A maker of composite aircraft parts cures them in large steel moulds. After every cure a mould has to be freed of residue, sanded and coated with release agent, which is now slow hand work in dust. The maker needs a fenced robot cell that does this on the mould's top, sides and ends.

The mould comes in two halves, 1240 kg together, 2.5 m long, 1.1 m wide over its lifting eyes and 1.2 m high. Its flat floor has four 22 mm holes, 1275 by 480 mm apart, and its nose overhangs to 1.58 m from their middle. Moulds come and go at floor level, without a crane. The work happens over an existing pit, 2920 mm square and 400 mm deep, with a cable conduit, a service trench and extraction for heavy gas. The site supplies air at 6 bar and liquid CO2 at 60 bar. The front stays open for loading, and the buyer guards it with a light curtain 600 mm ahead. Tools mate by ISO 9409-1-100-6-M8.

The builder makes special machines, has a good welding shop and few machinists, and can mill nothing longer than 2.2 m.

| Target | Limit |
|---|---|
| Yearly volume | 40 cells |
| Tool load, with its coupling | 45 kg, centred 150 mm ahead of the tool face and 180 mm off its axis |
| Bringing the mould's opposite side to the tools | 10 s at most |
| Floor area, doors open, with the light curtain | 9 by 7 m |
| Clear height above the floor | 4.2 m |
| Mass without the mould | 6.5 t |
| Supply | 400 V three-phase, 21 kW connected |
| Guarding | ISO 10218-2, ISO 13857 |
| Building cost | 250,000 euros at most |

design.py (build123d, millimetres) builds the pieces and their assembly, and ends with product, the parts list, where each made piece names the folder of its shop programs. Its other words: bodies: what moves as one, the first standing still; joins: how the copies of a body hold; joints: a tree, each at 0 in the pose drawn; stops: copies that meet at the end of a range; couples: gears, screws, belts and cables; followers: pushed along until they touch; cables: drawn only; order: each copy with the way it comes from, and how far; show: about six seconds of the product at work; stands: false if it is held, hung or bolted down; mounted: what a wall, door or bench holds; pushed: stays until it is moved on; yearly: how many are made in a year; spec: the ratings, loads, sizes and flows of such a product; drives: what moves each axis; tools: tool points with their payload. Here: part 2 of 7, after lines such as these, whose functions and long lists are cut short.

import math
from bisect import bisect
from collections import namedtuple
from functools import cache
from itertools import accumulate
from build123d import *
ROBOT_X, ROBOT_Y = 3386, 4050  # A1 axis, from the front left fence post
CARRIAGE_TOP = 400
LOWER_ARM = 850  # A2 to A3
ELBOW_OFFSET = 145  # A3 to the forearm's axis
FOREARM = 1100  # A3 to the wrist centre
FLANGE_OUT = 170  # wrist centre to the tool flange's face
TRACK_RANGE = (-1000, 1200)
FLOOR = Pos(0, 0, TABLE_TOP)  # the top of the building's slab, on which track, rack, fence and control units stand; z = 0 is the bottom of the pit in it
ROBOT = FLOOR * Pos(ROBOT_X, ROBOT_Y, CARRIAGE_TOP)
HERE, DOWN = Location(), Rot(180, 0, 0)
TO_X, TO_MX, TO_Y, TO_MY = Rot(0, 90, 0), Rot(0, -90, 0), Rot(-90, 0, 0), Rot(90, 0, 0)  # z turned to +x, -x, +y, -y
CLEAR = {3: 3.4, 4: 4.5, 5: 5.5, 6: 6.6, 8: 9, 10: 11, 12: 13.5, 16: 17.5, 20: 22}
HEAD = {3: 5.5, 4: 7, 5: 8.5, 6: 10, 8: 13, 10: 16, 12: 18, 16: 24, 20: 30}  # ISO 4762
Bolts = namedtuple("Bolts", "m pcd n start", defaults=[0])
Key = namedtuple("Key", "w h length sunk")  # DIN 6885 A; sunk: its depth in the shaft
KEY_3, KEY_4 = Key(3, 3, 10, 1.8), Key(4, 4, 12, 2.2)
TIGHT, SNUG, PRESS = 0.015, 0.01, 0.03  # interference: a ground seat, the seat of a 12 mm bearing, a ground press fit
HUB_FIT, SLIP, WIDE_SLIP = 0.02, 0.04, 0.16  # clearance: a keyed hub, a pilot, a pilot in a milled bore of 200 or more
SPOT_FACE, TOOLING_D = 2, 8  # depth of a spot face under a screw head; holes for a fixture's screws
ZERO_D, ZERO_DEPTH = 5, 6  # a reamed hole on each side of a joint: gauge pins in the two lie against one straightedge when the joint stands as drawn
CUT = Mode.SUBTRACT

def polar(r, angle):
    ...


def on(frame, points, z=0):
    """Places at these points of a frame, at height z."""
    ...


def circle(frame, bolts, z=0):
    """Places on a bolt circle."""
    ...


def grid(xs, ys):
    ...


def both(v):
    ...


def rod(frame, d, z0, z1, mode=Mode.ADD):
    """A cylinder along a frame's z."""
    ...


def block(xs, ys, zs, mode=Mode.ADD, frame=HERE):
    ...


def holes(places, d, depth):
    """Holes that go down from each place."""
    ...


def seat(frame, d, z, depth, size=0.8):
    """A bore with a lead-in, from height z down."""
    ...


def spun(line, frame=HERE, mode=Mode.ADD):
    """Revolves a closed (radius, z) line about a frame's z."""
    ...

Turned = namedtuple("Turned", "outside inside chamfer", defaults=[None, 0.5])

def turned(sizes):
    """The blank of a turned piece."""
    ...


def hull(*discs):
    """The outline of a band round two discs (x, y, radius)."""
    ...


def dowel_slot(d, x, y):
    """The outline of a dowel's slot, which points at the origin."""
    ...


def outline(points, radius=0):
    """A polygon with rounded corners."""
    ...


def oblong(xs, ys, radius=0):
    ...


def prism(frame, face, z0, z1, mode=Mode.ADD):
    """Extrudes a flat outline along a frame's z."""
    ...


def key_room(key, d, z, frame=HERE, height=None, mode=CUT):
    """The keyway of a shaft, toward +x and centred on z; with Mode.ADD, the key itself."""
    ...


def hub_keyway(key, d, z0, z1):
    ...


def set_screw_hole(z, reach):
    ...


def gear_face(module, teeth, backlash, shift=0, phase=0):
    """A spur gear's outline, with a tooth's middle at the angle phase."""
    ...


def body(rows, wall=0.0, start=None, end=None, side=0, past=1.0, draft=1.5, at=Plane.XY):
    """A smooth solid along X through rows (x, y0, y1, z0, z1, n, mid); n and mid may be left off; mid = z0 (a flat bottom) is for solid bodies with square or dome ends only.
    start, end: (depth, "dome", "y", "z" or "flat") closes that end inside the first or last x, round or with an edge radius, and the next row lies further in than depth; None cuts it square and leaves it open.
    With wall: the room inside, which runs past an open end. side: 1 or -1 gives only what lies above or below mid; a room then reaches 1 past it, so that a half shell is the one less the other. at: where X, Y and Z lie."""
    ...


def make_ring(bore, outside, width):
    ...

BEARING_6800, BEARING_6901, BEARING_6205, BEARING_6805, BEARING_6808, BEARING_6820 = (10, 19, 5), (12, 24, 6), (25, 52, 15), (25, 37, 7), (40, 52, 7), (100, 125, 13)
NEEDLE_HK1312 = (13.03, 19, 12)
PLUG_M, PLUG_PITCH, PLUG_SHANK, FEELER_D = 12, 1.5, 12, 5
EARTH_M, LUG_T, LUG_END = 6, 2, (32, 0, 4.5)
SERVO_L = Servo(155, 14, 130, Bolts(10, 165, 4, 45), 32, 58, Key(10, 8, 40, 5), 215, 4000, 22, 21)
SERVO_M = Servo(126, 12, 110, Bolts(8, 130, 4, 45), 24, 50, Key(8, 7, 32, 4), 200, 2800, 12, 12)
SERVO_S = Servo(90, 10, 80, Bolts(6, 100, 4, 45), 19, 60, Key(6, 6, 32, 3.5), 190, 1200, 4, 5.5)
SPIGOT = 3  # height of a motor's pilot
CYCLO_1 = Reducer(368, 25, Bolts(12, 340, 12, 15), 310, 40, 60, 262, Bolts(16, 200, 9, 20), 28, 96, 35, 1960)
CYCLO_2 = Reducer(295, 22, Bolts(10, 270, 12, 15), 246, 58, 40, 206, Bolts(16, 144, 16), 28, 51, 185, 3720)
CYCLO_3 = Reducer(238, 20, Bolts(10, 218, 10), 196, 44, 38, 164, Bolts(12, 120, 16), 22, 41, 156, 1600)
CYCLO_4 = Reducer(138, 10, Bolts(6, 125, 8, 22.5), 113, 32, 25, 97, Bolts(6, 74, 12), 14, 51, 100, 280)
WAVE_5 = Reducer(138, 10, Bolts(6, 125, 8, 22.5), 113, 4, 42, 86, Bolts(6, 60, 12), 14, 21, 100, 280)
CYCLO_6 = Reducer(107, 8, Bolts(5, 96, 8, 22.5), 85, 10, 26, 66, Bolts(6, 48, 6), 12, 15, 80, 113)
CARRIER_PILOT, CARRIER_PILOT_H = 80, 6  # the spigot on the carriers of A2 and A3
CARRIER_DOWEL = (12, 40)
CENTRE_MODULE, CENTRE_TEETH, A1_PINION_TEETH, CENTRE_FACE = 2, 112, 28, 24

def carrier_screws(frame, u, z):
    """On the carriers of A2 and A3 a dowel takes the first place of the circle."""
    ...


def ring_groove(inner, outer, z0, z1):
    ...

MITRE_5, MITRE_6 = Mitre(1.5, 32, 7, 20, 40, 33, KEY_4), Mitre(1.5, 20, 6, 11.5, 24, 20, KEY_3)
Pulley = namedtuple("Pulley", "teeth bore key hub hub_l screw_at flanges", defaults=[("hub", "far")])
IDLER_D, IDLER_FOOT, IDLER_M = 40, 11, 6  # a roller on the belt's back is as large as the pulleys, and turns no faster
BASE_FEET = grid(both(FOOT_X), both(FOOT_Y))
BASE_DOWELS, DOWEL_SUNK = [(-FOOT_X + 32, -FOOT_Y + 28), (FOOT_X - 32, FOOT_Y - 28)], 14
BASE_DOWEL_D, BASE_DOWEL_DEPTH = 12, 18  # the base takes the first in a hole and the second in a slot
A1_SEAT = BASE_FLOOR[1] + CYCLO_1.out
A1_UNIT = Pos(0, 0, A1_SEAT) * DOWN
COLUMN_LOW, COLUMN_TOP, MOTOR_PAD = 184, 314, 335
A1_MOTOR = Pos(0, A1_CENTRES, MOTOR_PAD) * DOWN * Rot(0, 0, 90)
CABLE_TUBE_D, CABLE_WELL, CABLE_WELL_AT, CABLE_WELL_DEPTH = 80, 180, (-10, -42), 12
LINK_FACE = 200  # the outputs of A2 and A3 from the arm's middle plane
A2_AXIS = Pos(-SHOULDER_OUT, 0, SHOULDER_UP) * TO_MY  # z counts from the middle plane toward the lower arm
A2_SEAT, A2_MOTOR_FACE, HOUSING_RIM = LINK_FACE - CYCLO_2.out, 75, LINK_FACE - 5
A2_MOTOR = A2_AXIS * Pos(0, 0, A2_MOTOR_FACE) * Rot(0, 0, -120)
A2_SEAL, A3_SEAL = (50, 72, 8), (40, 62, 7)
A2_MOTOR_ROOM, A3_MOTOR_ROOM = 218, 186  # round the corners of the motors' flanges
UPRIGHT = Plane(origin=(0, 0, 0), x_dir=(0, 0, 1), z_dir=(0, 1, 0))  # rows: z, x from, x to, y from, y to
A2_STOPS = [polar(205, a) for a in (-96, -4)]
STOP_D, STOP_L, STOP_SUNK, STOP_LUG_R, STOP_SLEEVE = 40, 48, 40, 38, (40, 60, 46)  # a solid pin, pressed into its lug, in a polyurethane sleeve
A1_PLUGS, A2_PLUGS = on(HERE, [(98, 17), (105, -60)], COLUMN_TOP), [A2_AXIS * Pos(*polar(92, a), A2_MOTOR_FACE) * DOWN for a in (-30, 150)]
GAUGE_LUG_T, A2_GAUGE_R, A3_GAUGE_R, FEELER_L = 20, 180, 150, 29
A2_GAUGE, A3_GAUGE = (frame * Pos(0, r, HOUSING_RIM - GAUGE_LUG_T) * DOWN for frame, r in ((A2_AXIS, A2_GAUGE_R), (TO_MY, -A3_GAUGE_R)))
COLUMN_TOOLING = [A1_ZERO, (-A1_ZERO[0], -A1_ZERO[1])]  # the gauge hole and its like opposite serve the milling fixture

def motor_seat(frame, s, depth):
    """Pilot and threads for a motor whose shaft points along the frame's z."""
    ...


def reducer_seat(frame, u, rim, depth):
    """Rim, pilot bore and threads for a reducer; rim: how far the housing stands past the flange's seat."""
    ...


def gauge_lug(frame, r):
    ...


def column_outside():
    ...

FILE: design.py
def make_column():
    with BuildPart() as column:
        add(column_outside())
        reducer_seat(A1_UNIT, CYCLO_1, A1_SEAT - COLUMN_LOW, 26)
        motor_seat(A1_MOTOR, SERVO_L, 22)
        seat(HERE, CABLE_TUBE_D + 4, COLUMN_TOP - CABLE_WELL_DEPTH, 20)
        rod(HERE, CABLE_TUBE_D + 20, COLUMN_TOP - CABLE_WELL_DEPTH - SPOT_FACE, COLUMN_TOP + 4, CUT)
        reducer_seat(A2_AXIS * Pos(0, 0, A2_SEAT), CYCLO_2, HOUSING_RIM - A2_SEAT, 23)
        motor_seat(A2_MOTOR, SERVO_L, 19)
        seat(A2_MOTOR * DOWN, A2_SEAL[1], -SPIGOT - 1, A2_SEAL[2])
        rod(A2_MOTOR, A2_SEAL[0] + 8, 0, 30, CUT)
        for stop in on(A2_AXIS, A2_STOPS):
            seat(stop, STOP_D, HOUSING_RIM, STOP_SUNK)
        holes(A1_PLUGS, PLUG_M, 34)
        holes(A2_PLUGS, PLUG_M, 26)
        holes([A2_GAUGE], PLUG_M, GAUGE_LUG_T)
        holes(on(HERE, COLUMN_TOOLING, 260), TOOLING_D, 80)
    return column.part


CABLE_TUBE = Turned([(CABLE_TUBE_D, 115, 283), (CABLE_TUBE_D + 4.08, 283, 300), (CABLE_TUBE_D + 16, 300, 306)], [(CABLE_TUBE_D - 10, 115, 306)], 1)


def make_turned(sizes):
    """Any piece that is only turned."""
    with BuildPart() as piece:
        turned(sizes)
    return piece.part


Pinion = namedtuple("Pinion", "module teeth shift backlash phase hub hub_z teeth_z bore key")  # keyed, and shrunk on hot
A1_PINION = Pinion(CENTRE_MODULE, A1_PINION_TEETH, 0, 0.1, 180 / A1_PINION_TEETH, 50, (12, 69), (69, 97), SERVO_L.shaft, SERVO_L.key)  # its seat is pressed with 58 MPa, ten times what the teeth's rocking moment would lift


def pinion_blank(p):
    return Turned([(p.hub, *p.hub_z), (p.module * (p.teeth + 2), *p.teeth_z)], [(p.bore - PRESS, p.hub_z[0], p.teeth_z[1])])


@cache
def make_pinion(p):
    with BuildPart() as pinion:
        turned(pinion_blank(p))
        gaps = Face(Wire.make_circle(p.module * p.teeth), [gear_face(p.module, p.teeth, p.backlash, p.shift, p.phase).outer_wire()])
        prism(HERE, gaps, *p.teeth_z, CUT)
        hub_keyway(p.key, p.bore, p.hub_z[0], p.teeth_z[1])
    return pinion.part


# ---------------------------------------------------------------- Lower arm

LINK_OUT, LINK_MID, LINK_WALL, HUB_FLOOR = 360, -275, 12, 25
LINK_ROWS = [(-145, -145, 145, -354, -206, 5, LINK_MID), (30, -143, 143, -354, -206, 5, LINK_MID), (180, -116, 116, -349, -209, 4.5, LINK_MID), (420, -102, 102, -341, -214, 4, LINK_MID),
             (670, -105, 105, -346, -211, 4.5, LINK_MID), (825, -119, 119, -354, -206, 5, LINK_MID), (970, -120, 120, -354, -206, 5, LINK_MID)]
LINK_ENDS = dict(start=(145, "z"), end=(120, "z"), at=UPRIGHT, draft=2)
Hub = namedtuple("Hub", "frame reducer boss mouth cover bolts")
HUBS = [Hub(TO_MY, CYCLO_2, 220, 172, 204, Bolts(5, 188, 4, 45)), Hub(Pos(0, 0, LOWER_ARM) * TO_MY, CYCLO_3, 188, 142, 174, Bolts(5, 158, 4, 45))]
HUB_COVER_T = 3
LINK_WINDOWS, LINK_WINDOW_D = [Pos(0, 0, z) * TO_MY for z in (270, 540)], 64  # cable ways
ZERO_HOLES = on(TO_MY, [(0, A2_GAUGE_R), (0, LOWER_ARM - A3_GAUGE_R)], LINK_FACE + 16)


def hub_boss(hub):
    r = hub.boss / 2
    return [(0, LINK_FACE), (r - 2, LINK_FACE), (r + 1, -LINK_MID), (r - 2, LINK_OUT), (0, LINK_OUT)]


@cache
def link_outside():
    with BuildPart() as link:
        add(body(LINK_ROWS, **LINK_ENDS))
        for hub in HUBS:
            spun(hub_boss(hub), hub.frame)
            fillet(link.edges(Select.NEW), 4)
    return link.part


@cache
def link_room():
    with BuildPart() as room:
        add(body(LINK_ROWS, LINK_WALL, **LINK_ENDS))
        for hub in HUBS:
            rod(hub.frame, hub.boss - 8, LINK_FACE, LINK_FACE + HUB_FLOOR + SPOT_FACE, CUT)
            rod(hub.frame, hub.boss - 8, LINK_OUT - 24, LINK_OUT, CUT)
            rod(hub.frame, hub.mouth, LINK_FACE + HUB_FLOOR + SPOT_FACE, LINK_OUT + 1)
        for window in LINK_WINDOWS:
            rod(window, LINK_WINDOW_D, LINK_FACE, -LINK_MID)
    return room.part


def carrier_slot(hub):
    return dowel_slot(CARRIER_DOWEL[0], hub.reducer.out_bolts.pcd / 2, 0)


def make_lower_arm():
    with BuildPart() as link:
        add(link_outside())
        add(link_room(), mode=CUT)
        for hub in HUBS:
            seat(hub.frame * DOWN, CARRIER_PILOT, -LINK_FACE, HUB_FLOOR + SPOT_FACE)
            m, floor = hub.reducer.out_bolts.m, LINK_FACE + HUB_FLOOR + SPOT_FACE
            holes(carrier_screws(hub.frame, hub.reducer, floor), CLEAR[m], HUB_FLOOR + SPOT_FACE)
            holes(carrier_screws(hub.frame, hub.reducer, floor), HEAD[m] + 2, SPOT_FACE)
            prism(hub.frame, carrier_slot(hub), LINK_FACE, floor, CUT)
            rod(hub.frame, hub.cover + 1, LINK_OUT - HUB_COVER_T, LINK_OUT, CUT)
            holes(circle(hub.frame, hub.bolts, LINK_OUT - HUB_COVER_T), hub.bolts.m, 13)
        holes(ZERO_HOLES, FEELER_D + 0.1, 16)
    return link.part


def make_hub_cover(hub):
    with BuildPart() as cover:
        rod(HERE, hub.cover, 0, HUB_COVER_T)
        holes(circle(HERE, hub.bolts, HUB_COVER_T), CLEAR[hub.bolts.m], HUB_COVER_T)
    return cover.part


# ---------------------------------------------------------------- Forearm; its lengths count from the wrist centre

AXIS = Pos(-FOREARM, 0, ELBOW_OFFSET) * TO_X  # the forearm's axis in the elbow's frame; its x points down
A3_SEAT, A3_MOTOR_FACE = LINK_FACE - CYCLO_3.out, 95
A3_BARREL = [(0, A3_MOTOR_FACE), (92, A3_MOTOR_FACE), (114, 112), (122, 134), (134, 146), (135, HOUSING_RIM - 4), (131, HOUSING_RIM), (0, HOUSING_RIM)]
A3_MOTOR = TO_MY * Pos(0, 0, A3_MOTOR_FACE) * Rot(0, 0, -120)
A3_STOP = polar(217, 161)
A3_PLUGS = [TO_MY * Pos(*polar(80, a), A3_MOTOR_FACE) * DOWN for a in (-30, 150)]
TUBE_END, BELT_BOX, BELT_ROOM, A6_MOTOR_FACE = 735, (814, 915), (840, 900), 975
BELT_CENTRES, BELT_ANGLE, REAR_TEETH = 100, 22.5, 40
BELT_BOX_TOP, BELT_ROOF, HATCH_R, HATCH_Y = 94, 16, 24, (66, 90)  # a hatch over each belt, and the roof unbroken between them
BELT_BOX_OUTLINE = [(-BELT_BOX_TOP, -146), (-BELT_BOX_TOP, 146), (20, 146), (64, 60), (64, -146)]
BELT_ROOM_OUTLINE = [(-BELT_BOX_TOP + BELT_ROOF, -135), (-BELT_BOX_TOP + BELT_ROOF, 135), (10, 135), (52, 52), (52, -52), (10, -135)]
BELT_HATCH = AXIS * Pos(-BELT_BOX_TOP, 0, sum(BELT_ROOM) / 2) * TO_MX
BELT_COVER_SCREWS = grid(both(37), (-100, 0, 100))
TO_A4, TO_A5 = Rot(0, 0, -90 - BELT_ANGLE), Rot(0, 0, 90 + BELT_ANGLE)  # x along each belt
A4_MOTOR = AXIS * Pos(*polar(BELT_CENTRES, -90 - BELT_ANGLE), BELT_BOX[1]) * DOWN * Rot(0, 0, 90)
A5_MOTOR = AXIS * Pos(*polar(BELT_CENTRES, 90 + BELT_ANGLE), BELT_BOX[1]) * DOWN * Rot(0, 0, -90)
A6_MOTOR = AXIS * Pos(0, 0, A6_MOTOR_FACE) * DOWN * Rot(0, 0, 90)
# The A4 and A5 motors slide 0.8 either way on their M5 screws to tension the belts
SLIDING_SEAT = SERVO_S._replace(pilot=SERVO_S.pilot + 2, bolts=SERVO_S.bolts._replace(m=5))
A6_BOSS, COUPLING_AT, COUPLING_SCREWS = 46, BELT_ROOM[0] + 54, (10, 42)
COUPLING_PORT = AXIS * Pos(-A6_BOSS, 0, COUPLING_AT + COUPLING_SCREWS[1]) * TO_MX  # the way to the set screw on the A6 motor's shaft
END_FLOAT = 0.5  # of the A4 shaft's rear bearing, as the forearm warms
TUBE_BOLTS, TUBE_FLANGE, TUBE_FLANGE_T, TUBE_PILOT, TUBE_SPIGOT = Bolts(8, 144, 8, 22.5), 164, 16, 110, 109.8
ELBOW_BEAM = [(-270, -140, 30, 10, 112, 3), (-205, -172, 5, -45, 124, 3), (-130, -188, -70, -92, 122, 3.5), (-40, -188, -122, -112, 112, 3.5)]
ELBOW_GUSSET = [(-346, -44, 30, 66, 110, 2.5), (-305, -92, 34, 38, 116, 3), (-262, -136, 30, 10, 112, 3), (-245, -140, 20, 4, 100, 3)]  # it takes the forearm's moment from its flange straight into the beam
BEAM_ROOM = [(-302, -74, 12, 52, 76, 3), (-250, -114, 8, 28, 74, 3), (-205, -151, -13, -22, 74, 3), (-165, -168, -56, -58, 92, 3.5), (-130, -168, -88, -76, 104, 3.5)]
BEAM_WINDOW = Pos(-200, -70, 22) * TO_Y
ELBOW_EYE, EYE_T = Pos(170, -75, -70), 18  # it grips the harness at the end of its loop round A3
ELBOW_TOOLING = [polar(CYCLO_3.bolts.pcd / 2, a) for a in both(72)]  # two of the reducer's threads go on as holes for the milling fixture


@cache
def elbow_outside():
    with BuildPart() as housing:
        spun(A3_BARREL, TO_MY)
        add(body(ELBOW_BEAM, start=(16, "flat"), draft=0))
        fillet(housing.edges(Select.NEW), 3)
        prism(AXIS, outline(BELT_BOX_OUTLINE, 22), *BELT_BOX)
        fillet(housing.edges(Select.NEW), 3)
        add(body(ELBOW_GUSSET, draft=0))
        prism(AXIS, oblong(both(A6_BOSS), both(45), 10), BELT_BOX[1], A6_MOTOR_FACE)
        spun([(0, TUBE_END), (TUBE_FLANGE / 2, TUBE_END), (TUBE_FLANGE / 2, TUBE_END + 26), (74, TUBE_END + 36), (78, BELT_BOX[0] - 20), (84, BELT_BOX[0] - 6), (92, BELT_BOX[0] + 1),
              (92, BELT_ROOM[0] - 4), (0, BELT_ROOM[0] - 4)], AXIS)
        gauge_lug(TO_MY, -A3_GAUGE_R)
        prism(ELBOW_EYE, hull((0, 0, LINK_WINDOW_D / 2 + 12), (-62, -82, 30)), 0, EYE_T)
        rod(ELBOW_EYE, LINK_WINDOW_D, 0, EYE_T, CUT)
        rod(TO_MY, A3_MOTOR_ROOM, -30, A3_MOTOR_FACE, CUT)
        prism(AXIS, outline(BELT_ROOM_OUTLINE, 12), *BELT_ROOM, CUT)
        for way in (-1, 1):
            prism(BELT_HATCH, hull(*[(0, way * y, HATCH_R) for y in HATCH_Y]), -BELT_ROOF - 2, 0, CUT)
        spun([(0, TUBE_END), (51, TUBE_END), (48, BELT_BOX[0] - 8), (40, BELT_BOX[0]), (0, BELT_BOX[0])], AXIS, CUT)
        add(body(BEAM_ROOM, start=(12, "flat"), end=(12, "flat"), draft=0), mode=CUT)
        rod(BEAM_WINDOW, 56, 0, 110, CUT)
        rod(TO_MY * Pos(*A3_STOP), 2 * STOP_LUG_R, 136, HOUSING_RIM)
        rod(AXIS, 66, BELT_ROOM[1], A6_MOTOR_FACE, CUT)
        for motor in (A4_MOTOR, A5_MOTOR):
            rod(motor, 74, 0, 16, CUT)
    return housing.part


def make_elbow_housing():
    with BuildPart() as housing:
        add(elbow_outside())
        reducer_seat(TO_MY * Pos(0, 0, A3_SEAT), CYCLO_3, HOUSING_RIM - A3_SEAT, 35)
        motor_seat(A3_MOTOR, SERVO_M, 17)
        seat(A3_MOTOR * DOWN, A3_SEAL[1], -SPIGOT - 1, A3_SEAL[2])
        rod(A3_MOTOR, A3_SEAL[0] + 8, 0, 30, CUT)
        seat(TO_MY * Pos(*A3_STOP), STOP_D, HOUSING_RIM, STOP_SUNK)
        holes(on(TO_MY, ELBOW_TOOLING, A3_SEAT), TOOLING_D, 65)
        holes(A3_PLUGS, PLUG_M, 22)
        holes([A3_GAUGE, COUPLING_PORT], PLUG_M, GAUGE_LUG_T)
        for motor in (A4_MOTOR, A5_MOTOR):
            rod(motor, SLIDING_SEAT.pilot, 0, SPIGOT + 1, CUT)
            holes(circle(motor * DOWN, SLIDING_SEAT.bolts), SLIDING_SEAT.bolts.m, 15)
        motor_seat(A6_MOTOR, SERVO_S, 15)
        rod(AXIS, 72, BELT_ROOM[1], A6_MOTOR_FACE, CUT)
        rod(AXIS, BEARING_6808[1] - TIGHT, BELT_ROOM[0] - BEARING_6808[2] - END_FLOAT, BELT_ROOM[0], CUT)
        rod(AXIS, BEARING_6808[1] - 4, BELT_BOX[0] - 1, BELT_ROOM[0], CUT)
        seat(AXIS * DOWN, TUBE_PILOT, -TUBE_END, 6)
        holes(circle(AXIS * DOWN, TUBE_BOLTS, -TUBE_END), TUBE_BOLTS.m, 20)
        holes(on(BELT_HATCH, BELT_COVER_SCREWS), 5, 13)
    return housing.part


def make_belt_cover():
    with BuildPart() as cover:
        prism(HERE, oblong(both(44), both(122), 10), 0, HUB_COVER_T)
        holes(on(HERE, BELT_COVER_SCREWS, HUB_COVER_T), CLEAR[5], HUB_COVER_T)
    return cover.part


A4_UNIT_AT, BELL_FRONT, BELL_D = 272, 250, 158
A4_UNIT = TO_MX * Pos(0, 0, -A4_UNIT_AT)
TUBE_OUTSIDE = [(BELL_D / 2 - 2, BELL_FRONT), (BELL_D / 2, BELL_FRONT + 2), (BELL_D / 2, 296), (72, 312), (58, 345), (55, 380), (58, 560), (62, TUBE_END - 30), (62.5, TUBE_END - 19), (65, TUBE_END - TUBE_FLANGE_T),
                (TUBE_FLANGE / 2, TUBE_END - TUBE_FLANGE_T), (TUBE_FLANGE / 2, TUBE_END), (TUBE_SPIGOT / 2, TUBE_END), (TUBE_SPIGOT / 2, TUBE_END + 4), (TUBE_SPIGOT / 2 - 1, TUBE_END + 5)]
TUBE_INSIDE = [(52, BELL_FRONT), (52, 312), (46, 345), (45, 380), (48, 560), (49, TUBE_END + 5)]
A4_ZEROS = [Pos(0, -r, z) * TO_MY for r, z in ((BELL_D / 2, 280), (75, 237))]  # in the tube's bell and in the A4 flange
TUBE_FIXING = Pos(0, -56, 455) * TO_MY  # a thread for the user's fittings


def make_forearm_tube():
    with BuildPart() as tube:
        spun(TUBE_OUTSIDE + TUBE_INSIDE[::-1])
        reducer_seat(Pos(0, 0, A4_UNIT_AT) * DOWN, CYCLO_4, A4_UNIT_AT - BELL_FRONT, 16)
        holes(circle(HERE, TUBE_BOLTS, TUBE_END), CLEAR[TUBE_BOLTS.m], TUBE_FLANGE_T)
        holes(A4_ZEROS[:1], ZERO_D, ZERO_DEPTH)
        rod(TUBE_FIXING, 8, -14, 1, CUT)
    return tube.part


HOSE_HOLDER_AT, HOSE_OUT, HOSE_WAYS = 680, 100, [(0, 10), (-11, 6), (11, 6)]  # the height and diameter of the tools' air hose, signal cable and CO2 line
# Ahead of the holder the three are one self-retracting spiral, which pays out 850 as the wrist winds them up
SPIRAL, SPIRAL_R, SPIRAL_PITCH, SPIRAL_TURNS = Pos(35, 125, 560) * DOWN, 35, 26, 6


def make_hose_holder():
    with BuildPart() as holder:
        rod(HERE, 129, -10, 10)
        prism(HERE, oblong(both(20), (50, HOSE_OUT + 10), 6), -10, 10)
        rod(HERE, 122.2, -10, 10, CUT)
        for up, d in HOSE_WAYS:
            rod(Pos(-up, HOSE_OUT), d, -10, 10, CUT)
    return holder.part


# The three concentric shafts, each in two lengths that are pressed together
A4_SEAT, A5_SEAT, A6_SEAT, GEAR_SEAT = 40, 25, 12, 10
A4_PULLEY_AT, A5_PULLEY_AT, SHAFT_SPIGOT = BELT_ROOM[0], BELT_ROOM[0] + 26, 25
Shaft = namedtuple("Shaft", "d spigot bore joint press")
A4_TUBE, A5_TUBE, A6_BAR = Shaft(42, 37, 32, 470, PRESS), Shaft(28, 22, 16, 430, PRESS), Shaft(13, 9, 0, 470, 0.018)
STEADY_AT = A5_TUBE.joint + SHAFT_SPIGOT + 1  # a needle bearing halfway lifts the A6 shaft's whirling speed to 8200 rpm; it runs at 4300
# Two ball bearings in the A5 shaft's nose, between a snap ring and a shoulder, locate the A6 shaft both ways right behind its mitre gear. The spacer's length sets that pair's backlash
A5_NOSE, GEAR_SPACER, SNAP_RING, SNAP_GROOVE_W = 25, (GEAR_SEAT + 0.1, 13, 4), (16.1, 19.6, 1), 1.1
NOSE_BEARINGS = [MITRE_6.mount + GEAR_SPACER[2] + k * BEARING_6800[2] for k in (0, 1)]
NOSE_SHOULDER, SNAP_GROOVE = NOSE_BEARINGS[1] + BEARING_6800[2], (SNAP_RING[1], NOSE_BEARINGS[0] - SNAP_GROOVE_W, NOSE_BEARINGS[0])
A5_SHAFT_MITRE = MITRE_5._replace(key=KEY_3)


def wrist_shaft(s, seats, bores=(), journal=()):
    end = s.joint + SHAFT_SPIGOT
    return Turned([*seats, (s.d, seats[-1][2], journal[0][1] if journal else s.joint), *journal, (s.spigot + s.press, s.joint, end)],
                  [*bores, (s.bore, bores[-1][2] if bores else seats[0][1], end)] if s.bore else None)


def extension_shaft(s, seat_d, start, end, bores=()):
    floor = s.joint + SHAFT_SPIGOT + 1
    return Turned([(s.d, s.joint, start), (seat_d + TIGHT, start, end)], [(s.spigot, s.joint, floor), *bores, (s.bore, bores[-1][2] if bores else floor, end)])


A4_SHAFT = wrist_shaft(A4_TUBE, [(A4_SEAT - HUB_FIT, A4_UNIT_AT - 10, A4_UNIT_AT + CYCLO_4.depth)])
A6_SHAFT = wrist_shaft(A6_BAR, [(GEAR_SEAT + SNUG, MITRE_6.front, NOSE_SHOULDER)], journal=[(A6_BAR.d - 0.04, STEADY_AT - 6, A6_BAR.joint)])
A4_EXTENSION = extension_shaft(A4_TUBE, A4_SEAT, A4_PULLEY_AT - 7, A4_PULLEY_AT + 17)
A5_EXTENSION = extension_shaft(A5_TUBE, A5_SEAT, A5_PULLEY_AT - 7, A5_PULLEY_AT + 26, [(NEEDLE_HK1312[1] - TIGHT, STEADY_AT, STEADY_AT + NEEDLE_HK1312[2])])
A6_EXTENSION = extension_shaft(A6_BAR, A6_SEAT, COUPLING_AT, COUPLING_AT + 19)
A4_KEYS = [(KEY_4, A4_SEAT, A4_UNIT_AT + 10), (KEY_4, A4_SEAT, A4_PULLEY_AT + 8)]
A5_KEYS = [(A5_SHAFT_MITRE.key, A5_SEAT, MITRE_5.mount - 6), (KEY_4, A5_SEAT, A5_PULLEY_AT + 14)]
A6_KEYS = [(KEY_3, GEAR_SEAT, MITRE_6.mount - 6), (KEY_4, A6_SEAT, COUPLING_AT + 10)]
A4_PULLEY, A5_PULLEY = Pulley(REAR_TEETH, A4_SEAT, KEY_4, 47, 6, 12), Pulley(REAR_TEETH, A5_SEAT, KEY_4, 32, 6, 16)
A4_MOTOR_PULLEY, A5_MOTOR_PULLEY = (Pulley(REAR_TEETH, SERVO_S.shaft, SERVO_S.key, 36, hub, 16, ("hub",)) for hub in (32, 6))  # their open ends slide into the belts
MOTOR_PULLEY_AT = 17  # from the motor's face
# The coupling's one pack of steel discs carries the shaft's rear end, and yields along it to the 0.4 by which the warm forearm outgrows the shaft
COUPLING_KEYS = [(KEY_4, A6_SEAT, 0, 21), (SERVO_S.key, SERVO_S.shaft, 21, 60)]
COUPLING = Turned([(34, 0, 14), (46, 14, 19), (42, 19, 21), (46, 21, 26), (34, 26, 60)], [(d + HUB_FIT, z0, z1) for _, d, z0, z1 in COUPLING_KEYS])


def key_place(frame, key, d, z):
    return frame * Pos(d / 2, 0, z)


def make_shaft(sizes, keys):
    with BuildPart() as shaft:
        turned(sizes)
        for key, d, z in keys:
            key_room(key, d, z)
    return shaft.part


def make_a5_shaft():
    with BuildPart() as shaft:
        add(make_shaft(A5_SHAFT, A5_KEYS[:1]))
        ring_groove(A5_TUBE.bore, *SNAP_GROOVE)
    return shaft.part


def make_snap_ring():
    with BuildPart() as ring:
        add(make_ring(*SNAP_RING))
        block((-SNAP_RING[1], 0), both(2.5), (0, SNAP_RING[2]), CUT)
    return ring.part


def make_coupling():
    """Its hubs and discs as one piece"""
    with BuildPart() as coupling:
        turned(COUPLING)
        for row in COUPLING_KEYS:
            hub_keyway(*row)
        for z in COUPLING_SCREWS:
            set_screw_hole(z, 17)
    return coupling.part


# ---------------------------------------------------------------- Wrist

A4_FACE = A4_UNIT_AT - CYCLO_4.out
STEM_END, STEM_FLANGE, STEM_BOLTS, STEM_BORE = 225, 150, Bolts(6, 130, 8, 22.5), 56
A5_SHAFT_SEAL = (28, 40, 7)
SPACER_BORE, SPACER_END, FLANGE_NOSE = 47, STEM_END - 5, STEM_END - 17
A4_FLANGE = Turned([(SPACER_BORE + 2 * PRESS, FLANGE_NOSE, SPACER_END), (STEM_BORE - 0.02, SPACER_END, STEM_END), (STEM_FLANGE, STEM_END, A4_FACE + 2)],
                   [(A5_SHAFT_SEAL[1], FLANGE_NOSE, FLANGE_NOSE + 7), (34, FLANGE_NOSE + 7, A4_FACE), (CYCLO_4.out_d, A4_FACE, A4_FACE + 2)])
A4_FLANGE_GRIP = 14
# The A5 shaft is hardened and ground where its seal runs. The bearings in its nose slide in, since the mitre gear closes that bore as it is pressed on
A5_SEAT_END, A5_SEAL_TRACK = MITRE_5.mount + BEARING_6205[2], (A5_TUBE.d - 0.1, FLANGE_NOSE - 8, FLANGE_NOSE + 14)
A5_SHAFT = wrist_shaft(A5_TUBE, [(A5_SEAT + TIGHT, A5_NOSE, A5_SEAT_END), (A5_TUBE.d, A5_SEAT_END, A5_SEAL_TRACK[1]), A5_SEAL_TRACK], [(BEARING_6800[1] + SNUG, A5_NOSE, NOSE_SHOULDER)])
# The spacer takes the A5 mitre gear's thrust to the A4 flange, and its length sets that pair's backlash
# Pressed on the flange's nose, it guides the wrist by its long land for 90 before the bearing meets its seat
SPACER_START, SPACER_LAND = A5_SEAT_END, 115
A5_SPACER = Turned([(BEARING_6205[1] - 0.2, SPACER_START, SPACER_LAND), (STEM_BORE - 0.2, SPACER_LAND, SPACER_END)],
                   [(SPACER_BORE - 3, SPACER_START, FLANGE_NOSE - 2), (SPACER_BORE, FLANGE_NOSE - 2, SPACER_END)])


def make_a4_flange():
    with BuildPart() as flange:
        turned(A4_FLANGE)
        holes(circle(HERE, CYCLO_4.out_bolts, A4_FACE), CLEAR[6], 30)
        holes(circle(HERE, CYCLO_4.out_bolts, A4_FACE - A4_FLANGE_GRIP), 11, 10)
        holes(circle(DOWN, STEM_BOLTS, -STEM_END), STEM_BOLTS.m, 16)
        holes(A4_ZEROS[1:], ZERO_D, ZERO_DEPTH)
    return flange.part


HEAD_D, HEAD_NEAR, HEAD_FAR, HEAD_BORE, HEAD_WALL = 112, 44, 55, 74, (38, 52)
STEM_ROWS = [(20, -42, 46, -37, 37, 3), (95, -45, 47, -37, 37, 3), (150, -50, 50, -47, 47, 2.3), (190, -56, 56, -56, 56, 2), (212, -58, 58, -58, 58, 2)]
STEM_FLANGE_T = 16
HEAD_SEAT_D, HEAD_SEAT_END, HEAD_CAP_AT = BEARING_6205[1] + 0.02, 66, -48  # the bearing slides into its seat through a cone; the bore is shut by a cap
TRUNNION_BOLTS = Bolts(5, 87, 6, 30)
A5_UNIT = Pos(0, HEAD_WALL[1] + WAVE_5.out, 0) * TO_MY
PRESSURE_RING, PRESSURE_RING_AT = (44, HEAD_BORE - 1, 4), Pos(0, HEAD_WALL[0]) * TO_MY  # it spreads the A5 reducer's screws over the casting, at 70 MPa


@cache
def head_outside():
    r = HEAD_D / 2
    with BuildPart() as head:
        spun([(0, -HEAD_NEAR), (r - 3, -HEAD_NEAR), (r - 1, 3 - HEAD_NEAR), (r, 0), (r - 1.5, HEAD_FAR - 3), (r - 3.5, HEAD_FAR), (0, HEAD_FAR)], TO_Y)
        add(body(STEM_ROWS, draft=0))
        rod(TO_X, STEM_FLANGE, STEM_END - STEM_FLANGE_T, STEM_END)
    return head.part


A5_ZEROS = [Pos(0, y, -r) * DOWN for y, r in ((-34, HEAD_D / 2), (-64, 78))]  # under the head and under the yoke's near cheek
STEM_ROOM = [(0, 50), (22.5, 50), (STEM_BORE / 2 + 1, 74), (STEM_BORE / 2 + 1, 100), (42, 185), (42, 203), (STEM_BORE / 2 - 3, 216), (0, 216)]

def make_wrist_head():
    with BuildPart() as head:
        add(head_outside())
        seat(TO_MY, HEAD_BORE, HEAD_NEAR, HEAD_NEAR + HEAD_WALL[0])
        seat(TO_Y, WAVE_5.out_d, HEAD_FAR, HEAD_FAR - HEAD_WALL[1])
        rod(TO_Y, 38, 0, HEAD_FAR, CUT)
        holes(circle(TO_Y, WAVE_5.out_bolts, HEAD_FAR), CLEAR[6], 20)
        holes(circle(TO_MY, TRUNNION_BOLTS, HEAD_NEAR), TRUNNION_BOLTS.m, 15)
        spun(STEM_ROOM, TO_X, CUT)
        rod(TO_X, HEAD_SEAT_D, -HEAD_D / 2, HEAD_SEAT_END, CUT)
        holes(A5_ZEROS[:1], ZERO_D, ZERO_DEPTH)
        seat(TO_X, STEM_BORE, STEM_END, 14)
        holes(circle(TO_X, STEM_BOLTS, STEM_END), CLEAR[6], STEM_FLANGE_T)
    return head.part


def make_pressure_ring():
    bore, outside, thick = PRESSURE_RING
    with BuildPart() as ring:
        plate(Face(Wire.make_circle(outside / 2)), thick, (bore, [(0, 0)]))
        holes(circle(HERE, WAVE_5.out_bolts, thick), CLEAR[WAVE_5.out_bolts.m], thick)
    return ring.part


def make_sealing_cap():
    with BuildPart() as cap:
        turned(Turned([(BEARING_6205[1] + 0.1, 0, 7)], [(0, 0, 2), (BEARING_6205[1] - 4, 2, 7)]))
    return cap.part


NEAR_CHEEK, FAR_CHEEK, CHEEK_R = (56, 72), (58, 84), 78
NOSE_FACE, NOSE_D, CHEEK_CENTRES, CHEEK_TEETH = 122, 116, 85, 26
CROSS_1, CROSS_2 = TO_MY, Pos(-CHEEK_CENTRES, 0, 0) * TO_MY  # the two cross shafts of A6
A6_UNIT = TO_MX * Pos(0, 0, NOSE_FACE)
YOKE_GAP = [(-60, -11), (-60, 11), (-99, 82), (90, 82), (90, -82), (-99, -82)]  # room for the head and the stem, over the range of A5
# A buffer on each slope of the gap meets the stem just past the range of A5
BUFFER_AT, BUFFER_W, BUFFER_L, BUFFER_T = 42, 50, 24, 6
GAP_SLOPE = math.degrees(math.atan2(YOKE_GAP[1][0] - YOKE_GAP[2][0], YOKE_GAP[2][1] - YOKE_GAP[1][1]))
A5_BUFFERS = [turn * Pos(YOKE_GAP[1][0], 0, YOKE_GAP[1][1]) * Rot(0, 90 - GAP_SLOPE, 0) * Pos(-BUFFER_AT, 0) for turn in (HERE, DOWN)]
CARTRIDGE_D, CARTRIDGE_BOLTS = 36, Bolts(4, 45, 3, 60)
NEAR_COVER_SCREWS = [polar(70, a) for a in (45, 120, 240, 315)]
IDLER_PIVOT, IDLER_ROLLER = Vector(-71, 33), Vector(-CHEEK_CENTRES / 2, 28)  # the cheek belt goes on slack, one tooth longer than its centres ask, and the roller takes that up
FAR_COVER_BOLTS = Bolts(4, 98, 3, 0)
COVER_OUT, COVER_WALL = 107, 3


@cache
def yoke_outside():
    with BuildPart() as yoke:
        prism(TO_MY, hull((0, 0, CHEEK_R), (-NOSE_FACE, 0, NOSE_D / 2 + 2)), -FAR_CHEEK[1], NEAR_CHEEK[1])
        spun([(0, NOSE_FACE), (NOSE_D / 2, NOSE_FACE), (80, NOSE_FACE - 4), (120, 72), (120, -90), (0, -90)], TO_MX, Mode.INTERSECT)
        prism(TO_MY, outline(YOKE_GAP, 6), -FAR_CHEEK[0], NEAR_CHEEK[0], CUT)
    return yoke.part


def make_yoke():
    with BuildPart() as yoke:
        add(yoke_outside())
        seat(TO_Y, WAVE_5.body, FAR_CHEEK[1], 30)
        holes(circle(TO_Y, WAVE_5.bolts, FAR_CHEEK[1]), WAVE_5.bolts.m, 16)
        seat(TO_MY, BEARING_6820[1] - TIGHT, NEAR_CHEEK[1], BEARING_6820[2])
        rod(TO_MY, BEARING_6820[1] - 7, NEAR_CHEEK[0], NEAR_CHEEK[1], CUT)
        holes(on(TO_MY, NEAR_COVER_SCREWS, NEAR_CHEEK[1]), 4, 11)
        holes([TO_MY * Pos(IDLER_PIVOT.X, IDLER_PIVOT.Y, NEAR_CHEEK[1])], IDLER_M, 13)
        seat(CROSS_2, CARTRIDGE_D, NEAR_CHEEK[1], NEAR_CHEEK[1] + 20)
        holes(circle(CROSS_2, CARTRIDGE_BOLTS, NEAR_CHEEK[1]), CARTRIDGE_BOLTS.m, 12)
        reducer_seat(A6_UNIT, CYCLO_6, 0, 13)
        rod(TO_MX, 38, CHEEK_CENTRES, NOSE_FACE, CUT)
        holes(A5_ZEROS[1:], ZERO_D, ZERO_DEPTH)
    return yoke.part


def make_a5_buffer():
    with BuildPart() as buffer:
        plate(oblong(both(BUFFER_L / 2), both(BUFFER_W / 2), 4), BUFFER_T)
    return buffer.part


# Both cross shafts lie alike: gear, bearing, bearing, pulley
CROSS_BEARINGS, CROSS_SEAT = (25, 65), BEARING_6901[1] - SNUG
CROSS_SHAFT = Turned([(GEAR_SEAT + TIGHT, MITRE_6.front, MITRE_6.mount), (12 + SNUG, MITRE_6.mount, 31), (15, 31, 65), (12 + SNUG, 65, 102)])
CROSS_KEYS = [(KEY_3, GEAR_SEAT, MITRE_6.mount - 6), (KEY_4, 12, 91)]
CHEEK_PULLEY = Pulley(CHEEK_TEETH, 12, KEY_4, 19, 11, 21, ("hub",))  # the belt slides on over the open side, and the tension roller's flange keeps it there
CHEEK_PULLEY_AT = CROSS_BEARINGS[1] + BEARING_6901[2]
TRUNNION = Turned([(34, 25, HEAD_NEAR - 5), (HEAD_BORE - 0.02, HEAD_NEAR - 5, HEAD_NEAR), (106, HEAD_NEAR, NEAR_CHEEK[1] - 13), (BEARING_6820[0] + TIGHT, NEAR_CHEEK[1] - 13, NEAR_CHEEK[1])],
                  [(CROSS_SEAT, 25, 31), (20, 31, 65), (CROSS_SEAT, 65, NEAR_CHEEK[1])])
CARTRIDGE = Turned([(CARTRIDGE_D - 0.02, 25, NEAR_CHEEK[1]), (54, NEAR_CHEEK[1], NEAR_CHEEK[1] + 5)], [(CROSS_SEAT, 25, 31), (20, 31, 65), (CROSS_SEAT, 65, NEAR_CHEEK[1] + 5)])


def make_trunnion():
    with BuildPart() as trunnion:
        turned(TRUNNION)
        holes(circle(HERE, TRUNNION_BOLTS, NEAR_CHEEK[1]), CLEAR[TRUNNION_BOLTS.m], 30)
    return trunnion.part


def make_cartridge():
    with BuildPart() as cartridge:
        turned(CARTRIDGE)
        holes(circle(HERE, CARTRIDGE_BOLTS, NEAR_CHEEK[1] + 5), CLEAR[CARTRIDGE_BOLTS.m], 5)
    return cartridge.part


def dome(discs, z0, z1, inset=0):
    """A cover's body: upright walls, and a rounded shoulder."""
    def rim(z, less):
        ends = [(x, y, r - inset - less) for x, y, r in discs]
        return Pos(0, 0, z) * (hull(*ends).outer_wire() if len(ends) > 1 else Wire.make_circle(ends[0][2]))
    return Solid.make_loft([rim(z0, 0), rim(z1 - 5, 1), rim(z1 - 1.5, 2.5), rim(z1, 6)], ruled=True)


def make_near_cover():
    discs = [(0, 0, CHEEK_R - 1), (-CHEEK_CENTRES, 0, 32)]
    with BuildPart() as cover:
        add(dome(discs, NEAR_CHEEK[1], COVER_OUT))
        add(dome(discs, NEAR_CHEEK[1], COVER_OUT - COVER_WALL, COVER_WALL), mode=CUT)
        for x, y in NEAR_COVER_SCREWS:
            prism(HERE, hull((x, y, 6), (0.91 * x, 0.91 * y, 4)), NEAR_CHEEK[1], COVER_OUT - 2)  # each boss laps the bearing's outer ring
        holes(on(HERE, NEAR_COVER_SCREWS, COVER_OUT), CLEAR[4], 40)
        holes(on(HERE, NEAR_COVER_SCREWS, COVER_OUT), 8, COVER_OUT - NEAR_CHEEK[1] - 22)
    return cover.part


def make_far_cover():
    back = HEAD_WALL[1] + WAVE_5.out + WAVE_5.depth
    with BuildPart() as cover:
        add(dome([(0, 0, CHEEK_R - 1)], FAR_CHEEK[1], COVER_OUT))
        add(dome([(0, 0, CHEEK_R - 1)], FAR_CHEEK[1], COVER_OUT - COVER_WALL, COVER_WALL), mode=CUT)
        for place in circle(HERE, FAR_COVER_BOLTS):
            rod(place, 13, back, COVER_OUT - 1)
        holes(circle(HERE, FAR_COVER_BOLTS, COVER_OUT), CLEAR[4], 12)
        holes(circle(HERE, FAR_COVER_BOLTS, COVER_OUT), 8, 5)
    return cover.part


A6_FACE, A6_SEAL = NOSE_FACE + CYCLO_6.out, (70, 82, 7)
NOSE_CAP = Turned([(NOSE_D, NOSE_FACE + 0.5, 152)], [(CYCLO_6.od + 1, NOSE_FACE + 0.5, NOSE_FACE + CYCLO_6.thick), (CYCLO_6.body + 0.1, NOSE_FACE + CYCLO_6.thick, 145), (A6_SEAL[1], 145, 152)])
TOOL_BOLTS, TOOL_DOWEL = Bolts(8, 100, 6, 30), (50, 0)  # ISO 9409-1-100-6-M8
TOOL_FLANGE = Turned([(A6_SEAL[0], A6_FACE - 2, 154), (125, 154, FLANGE_OUT)], [(CYCLO_6.out_d, A6_FACE - 2, A6_FACE), (0, A6_FACE, FLANGE_OUT - 6), (63, FLANGE_OUT - 6, FLANGE_OUT)])  # its web shuts the A6 reducer's bore
NOSE_SCREW_AT, FLANGE_SCREW_AT = 146.5, 157.5
A6_ZEROS = [Pos(-d / 2, 0, z) * TO_MX for d, z in ((NOSE_D, 142), (TOOL_FLANGE.outside[1][0], 162))]  # under the nose cap and the tool flange


def make_nose_cap():
    with BuildPart() as cap:
        turned(NOSE_CAP)
        holes(circle(HERE, CYCLO_6.bolts, 152), CLEAR[5], 22)
        holes(circle(HERE, CYCLO_6.bolts, 152), 9.5, 152 - NOSE_SCREW_AT)
        holes(A6_ZEROS[:1], ZERO_D, ZERO_DEPTH)
    return cap.part


def make_tool_flange():
    with BuildPart() as flange:
        turned(TOOL_FLANGE)
        holes(circle(HERE, CYCLO_6.out_bolts, FLANGE_OUT), CLEAR[6], FLANGE_OUT - A6_FACE)
        holes(circle(HERE, CYCLO_6.out_bolts, FLANGE_OUT), 11, FLANGE_OUT - FLANGE_SCREW_AT)
        holes(circle(HERE, TOOL_BOLTS, FLANGE_OUT), TOOL_BOLTS.m, 16)
        holes(on(HERE, [TOOL_DOWEL], FLANGE_OUT), 8, 16)
        holes(A6_ZEROS[1:], ZERO_D, ZERO_DEPTH)
    return flange.part


# ---------------------------------------------------------------- Stock sections

Stock = namedtuple("Stock", "w h wall length")  # a wall of 0: flat bar


def stock(s):
    """A sawn length along z, with w along x."""
    with BuildSketch() as cut:
        if s.wall:
            RectangleRounded(s.w, s.h, 2 * s.wall)
            RectangleRounded(s.w - 2 * s.wall, s.h - 2 * s.wall, s.wall, mode=CUT)
        else:
            Rectangle(s.w, s.h)
    extrude(cut.sketch, amount=s.length)


@cache
def make_length(s):
    """Any piece that is only sawn to length."""
    with BuildPart() as length:
        stock(s)
    return length.part


def plate(face, thick, *drillings, frame=HERE):
    """A flat piece with through holes; each drilling is (diameter, points)."""
    prism(frame, face, 0, thick)
    for d, points in drillings:
        holes(on(frame, points, thick), d, thick)


def run(first, pitch, count):
    return [first + pitch * k for k in range(count)]


# ---------------------------------------------------------------- Track

TRACK = FLOOR * Pos(0, ROBOT_Y, 0)
TRACK_START, RAIL_Y, ANCHOR = 1820, 230, 18
TRACK_FOOT_T, FOOT_ANCHORS, LEVELLING_M, LEVELLING_AT = 25, grid(both(85), [0]), 16, [(-85, 42), (85, -42)]
# The bed is two welded modules, bolted and dowelled end to end, so that each fits the gantry mill
MODULE_L, JOINT_T = 1950, 20
TRACK_JOINT = TRACK_START + MODULE_L
JOINT_SCREWS, JOINT_DOWELS = grid([-115], (-RAIL_Y, 0, RAIL_Y)) + grid([-260], (-140, 0, 310)), grid([-115], both(RAIL_Y / 2))
TRACK_BEAM, TRACK_SLEEPER, RAIL_STRIP = Stock(150, 100, 6, MODULE_L - JOINT_T), Stock(120, 120, 5, 920), Stock(25, 70, 0, 1920)
SLEEPER_X, SLEEPER_FRONT = run(1980, 700, 6), -380
BEAM_LOW = TRACK_FOOT_T + TRACK_SLEEPER.h
BEAM_TOP = BEAM_LOW + TRACK_BEAM.w
BEAM_INSIDE = RAIL_Y - TRACK_BEAM.h / 2
MILLED = 3  # how deep a seat is milled into a welded frame; its wall is the datum shoulder
RAIL_SEAT, RAIL_L, RAIL_W, RAIL_H, BLOCK_H = BEAM_TOP + RAIL_STRIP.w - MILLED, 2 * RAIL_STRIP.length, 34, 29, 55  # size 35 profile rail
RAIL_HOLES = run(40, 80, 48)
RAILS = [TRACK * Pos(TRACK_JOINT - RAIL_L / 2, y, RAIL_SEAT) for y in both(RAIL_Y)]
BLOCK_SPOTS, BLOCK_HOLES, BLOCK_SUNK = grid((-60, 690), both(RAIL_Y)), grid(both(25), both(25)), 9
CARRIAGE_X, CARRIAGE_Y, CARRIAGE_T = (-245, 775), both(335), CARRIAGE_TOP - RAIL_SEAT - BLOCK_H
DRIVE_AT, LUBRICATOR_AT, SENSOR_AT = (630, 110), (715, -170), (690, -322)
SENSOR_HOLES, CHAIN_ARM_HOLES = grid(both(45), [0]), grid(both(40), (-70, -35))
CARRIAGE_SLOTS, SLOT_DEPTH = grid((520, 570), [-215]), 4
MESH_TRAVEL = 2  # each gearbox slides so far either way to set its backlash, on the rack and on the slewing ring
Gearbox = namedtuple("Gearbox", "flange thick bolts body length shaft reach key ratio torque")
TRACK_GEARBOX = Gearbox(190, 16, Bolts(10, 168, 4), 114, 120, 32, 174, Key(10, 8, 40, 5), 10, 150)
TRACK_DRIVE = ROBOT * Pos(*DRIVE_AT) * DOWN
TRACK_PINION = Pinion(3, 24, 0, 0.15, 0, 50, (124, 140), (140, 172), TRACK_GEARBOX.shaft, TRACK_GEARBOX.key)
RACK_PITCH, RACK_TEETH, RACK_SIZE, RACK_LOW = math.pi * TRACK_PINION.module, 252, 29, 230
RACK_LINE = DRIVE_AT[1] + TRACK_PINION.module * TRACK_PINION.teeth / 2
RACK = TRACK * Pos(ROBOT_X + DRIVE_AT[0] - 115 * RACK_PITCH, RACK_LINE, RACK_LOW)
RACK_LEDGE, RACK_HOLE_Y = Stock(30, 30, 0, 710), 16
LEDGE_X = [TRACK_JOINT + JOINT_T + k * (RACK_LEDGE.length + 2 * JOINT_T) for k in (-1, 0, 1)]
LEDGE_HOLES = run(42.5, 125, 6)
RACK_HOLES = [x + hole - RACK.position.X for x in LEDGE_X for hole in LEDGE_HOLES]
STOP_T, STOP_Z = 20, (200, CARRIAGE_TOP + 25)
ABSORBER_M, ABSORBER_OUT, ABSORBER_STROKE, ABSORBER_NUT, OVERRUN = 45, 74, 50, (45, 57, 10), 30  # it takes the carriage's 900 J at full speed
STOP_FACES = [ROBOT_X + edge + end + way * (ABSORBER_OUT + OVERRUN) for edge, end, way in zip(CARRIAGE_X, TRACK_RANGE, both(1))]
STOPS = [TRACK * Pos(STOP_FACES[0] - STOP_T, 0, 0) * TO_X, TRACK * Pos(STOP_FACES[1] + STOP_T, 0, 0) * TO_X * DOWN]
ABSORBER_AT, TRACK_EARTH = (CARRIAGE_T / 2 - CARRIAGE_TOP, 0), (-340, -100)
TRACK_COVER_L, TRACK_COVER_W, TRACK_COVER_T = (STOP_FACES[1] - STOP_FACES[0]) / 2, 240, 3
TRAY_L, TRAY_W, TRAY_H, TRAY_T, TRAY_Y, TRAY_START = 1600, 170, 120, 3, 440, 2190
CHAIN_W, CHAIN_H, CHAIN_LINK, CHAIN_FIXED, CHAIN_BEND_AT, CHAIN_TOP = 140, 60, 90, 3670, 4750, 600
CHAIN_ARM_AT, CHAIN_ARM_W, CHAIN_ARM_T = (690, 345), 120, 6


def make_track_foot():
    with BuildPart() as foot:
        plate(oblong(both(120), both(65), 10), TRACK_FOOT_T, (ANCHOR, FOOT_ANCHORS), (LEVELLING_M, LEVELLING_AT))
    return foot.part


def make_track_end():
    with BuildPart() as end:
        plate(oblong((-BEAM_TOP - 8, -BEAM_LOW + 8), both(RAIL_Y + 58), 8), 10, (12, grid([-BEAM_LOW - 25], both(RAIL_Y))))
    return end.part


def make_track_joint():
    """Notched for the rack and the pinion."""
    low, notch, near, far = -85, -200, -RAIL_Y - TRACK_BEAM.h / 2, 335
    with BuildPart() as joint:
        plate(outline([(low, near), (low, far), (-BEAM_TOP, far), (-BEAM_TOP, BEAM_INSIDE), (notch, BEAM_INSIDE), (notch, 40), (-BEAM_TOP, 40), (-BEAM_TOP, near)], 5), JOINT_T,
              (CLEAR[16], JOINT_SCREWS), (12, JOINT_DOWELS))
    return joint.part


def seat_bar(s, shoulder, hole_y, hole_zs):
    """A flat bar with a milled seat on its -x face, up to a shoulder, and threads in the seat."""
    stock(s)
    block((-s.w / 2, MILLED - s.w / 2), (-s.h / 2, shoulder), (0, s.length), CUT)
    holes([Pos(-s.w / 2, hole_y, z) * TO_MX for z in hole_zs], 8, s.w)


def make_rail_strip():
    with BuildPart() as strip:
        seat_bar(RAIL_STRIP, RAIL_W / 2, 0, [x for x in RAIL_HOLES if x < RAIL_STRIP.length])
    return strip.part


LEDGE_Y = BEAM_INSIDE - RACK_LEDGE.h / 2
LEDGE_SHOULDER = RACK_LINE + RACK_SIZE - TRACK_PINION.module - LEDGE_Y


def make_rack_ledge():
    with BuildPart() as ledge:
        seat_bar(RACK_LEDGE, LEDGE_SHOULDER, RACK_LINE + RACK_HOLE_Y - LEDGE_Y, LEDGE_HOLES)
    return ledge.part


def make_track_stop():
    with BuildPart() as stop:
        plate(oblong((-STOP_Z[1], -STOP_Z[0]), both(BEAM_INSIDE)), STOP_T, (ABSORBER_M + 0.5, [ABSORBER_AT]), (EARTH_M, [TRACK_EARTH]))
    return stop.part


ABSORBER_PISTON = (-20, -8)


@cache
def make_shock_absorber():
    """The cylinder with its stop collar; the gas behind the oil pushes the rod out again."""
    with BuildPart() as absorber:
        turned(Turned([(ABSORBER_M, -110, 0), (57, 0, 12)], None, 1))
        rod(HERE, 26.1, ABSORBER_PISTON[0] - ABSORBER_STROKE - 2, ABSORBER_PISTON[1], CUT)
        rod(HERE, 14.1, ABSORBER_PISTON[1], 12, CUT)
    return absorber.part


def make_absorber_rod():
    with BuildPart() as ram:
        turned(Turned([(26, *ABSORBER_PISTON), (14, ABSORBER_PISTON[1], 12 + ABSORBER_STROKE), (35, 12 + ABSORBER_STROKE, ABSORBER_OUT)], None, 1))
    return ram.part


def make_track_cover():
    with BuildPart() as cover:
        plate(oblong((0, TRACK_COVER_L), (0, TRACK_COVER_W)), TRACK_COVER_T)
    return cover.part


def rail_section(play=0):
    w, waist = RAIL_W / 2 + play, 12.5 + play
    half = [(w, 0), (w, 9 + play), (waist, 13 + play), (waist, 18 - play), (w, 22 - play), (w, RAIL_H + play)]
    return outline([(-z, y) for y, z in half + [(-y, z) for y, z in half[::-1]]])


def make_rail():
    with BuildPart() as rail:
        prism(TO_X, rail_section(), 0, RAIL_L)
        holes(on(HERE, grid(RAIL_HOLES, [0]), RAIL_H), CLEAR[8], RAIL_H)
        holes(on(HERE, grid(RAIL_HOLES, [0]), RAIL_H), 14, 12)
    return rail.part


def make_runner_block():
    with BuildPart() as runner:
        block(both(40), both(35), (7.5, BLOCK_H))
        block(both(56), both(34), (8, BLOCK_H - 2))
        prism(TO_X, rail_section(0.04), -60, 60, CUT)
        holes(on(HERE, BLOCK_HOLES, BLOCK_H), 8, 12)
    return runner.part


def make_rack():
    """Its pitch line lies on x, with a gap at every whole pitch."""
    m, lean = TRACK_PINION.module, math.tan(math.radians(20))
    gap = [(way * (RACK_PITCH / 4 - lean * y), y) for way, y in ((-1, -m), (-1, 1.25 * m), (1, 1.25 * m), (1, -m))]
    teeth = [(k * RACK_PITCH + x, y) for k in range(RACK_TEETH + 1) for x, y in gap][2:-2]
    with BuildPart() as rack:
        plate(outline(teeth + [(teeth[-1][0], RACK_SIZE - m), (teeth[0][0], RACK_SIZE - m)]), RACK_SIZE, (CLEAR[8], grid(RACK_HOLES, [RACK_HOLE_Y])))
        holes(on(HERE, grid(RACK_HOLES, [RACK_HOLE_Y]), RACK_SIZE), 14, 9)
    return rack.part


def shifted(points, by):
    return [(x + by[0], y + by[1]) for x, y in points]


BLOCK_SCREWS = [p for spot in BLOCK_SPOTS for p in shifted(BLOCK_HOLES, spot)]


def carriage_slot(x, y):
    return hull((x, y - 30, 9), (x, y + 30, 9))


def make_carriage_plate():
    """Faced on both sides."""
    with BuildPart() as carriage:
        plate(oblong(CARRIAGE_X, CARRIAGE_Y, 30), CARRIAGE_T, (20, BASE_FEET), (CLEAR[8], BLOCK_SCREWS), (16, [LUBRICATOR_AT]), (TRACK_GEARBOX.body + 2 * MESH_TRAVEL + 2, [DRIVE_AT]),
              (CLEAR[8], shifted(SENSOR_HOLES, SENSOR_AT)), (10, shifted(CHAIN_ARM_HOLES, CHAIN_ARM_AT)))
        holes(circle(Pos(*DRIVE_AT), TRACK_GEARBOX.bolts, CARRIAGE_T), TRACK_GEARBOX.bolts.m, CARRIAGE_T)
        holes(on(HERE, BLOCK_SCREWS, CARRIAGE_T), 15, BLOCK_SUNK)
        holes(on(HERE, BASE_DOWELS, CARRIAGE_T), BASE_DOWEL_D, DOWEL_SUNK)
        for spot in CARRIAGE_SLOTS:
            prism(HERE, carriage_slot(*spot), CARRIAGE_T - SLOT_DEPTH, CARRIAGE_T, CUT)
    return carriage.part


def make_track_gearbox():
    g = TRACK_GEARBOX
    with BuildPart() as case:
        turned(Turned([(g.flange, -g.thick, 0), (g.body, 0, g.length)], [(SERVO_M.pilot, -g.thick, 4 - g.thick), (40.1, 4 - g.thick, 45), (90.1, 45, g.length - 20), (g.shaft + 8.1, g.length - 20, g.length)]))
        for place in circle(HERE, g.bolts):
            prism(place, hull(*[(0, y, CLEAR[g.bolts.m] / 2) for y in both(MESH_TRAVEL)]), -g.thick, 0, CUT)
        holes(circle(DOWN, SERVO_M.bolts, g.thick), SERVO_M.bolts.m, g.thick)
    return case.part


def make_track_gearbox_output():
    g = TRACK_GEARBOX
    with BuildPart() as output:
        turned(Turned([(90, 45.1, g.length - 20.1), (g.shaft + 8, g.length - 20.1, TRACK_PINION.hub_z[0]), (g.shaft, TRACK_PINION.hub_z[0], g.reach)]))
        rod(HERE, 40.4, 45, 64.2, CUT)
        key_room(g.key, g.shaft, g.reach - 5 - g.key.length / 2, mode=Mode.ADD)
    return output.part
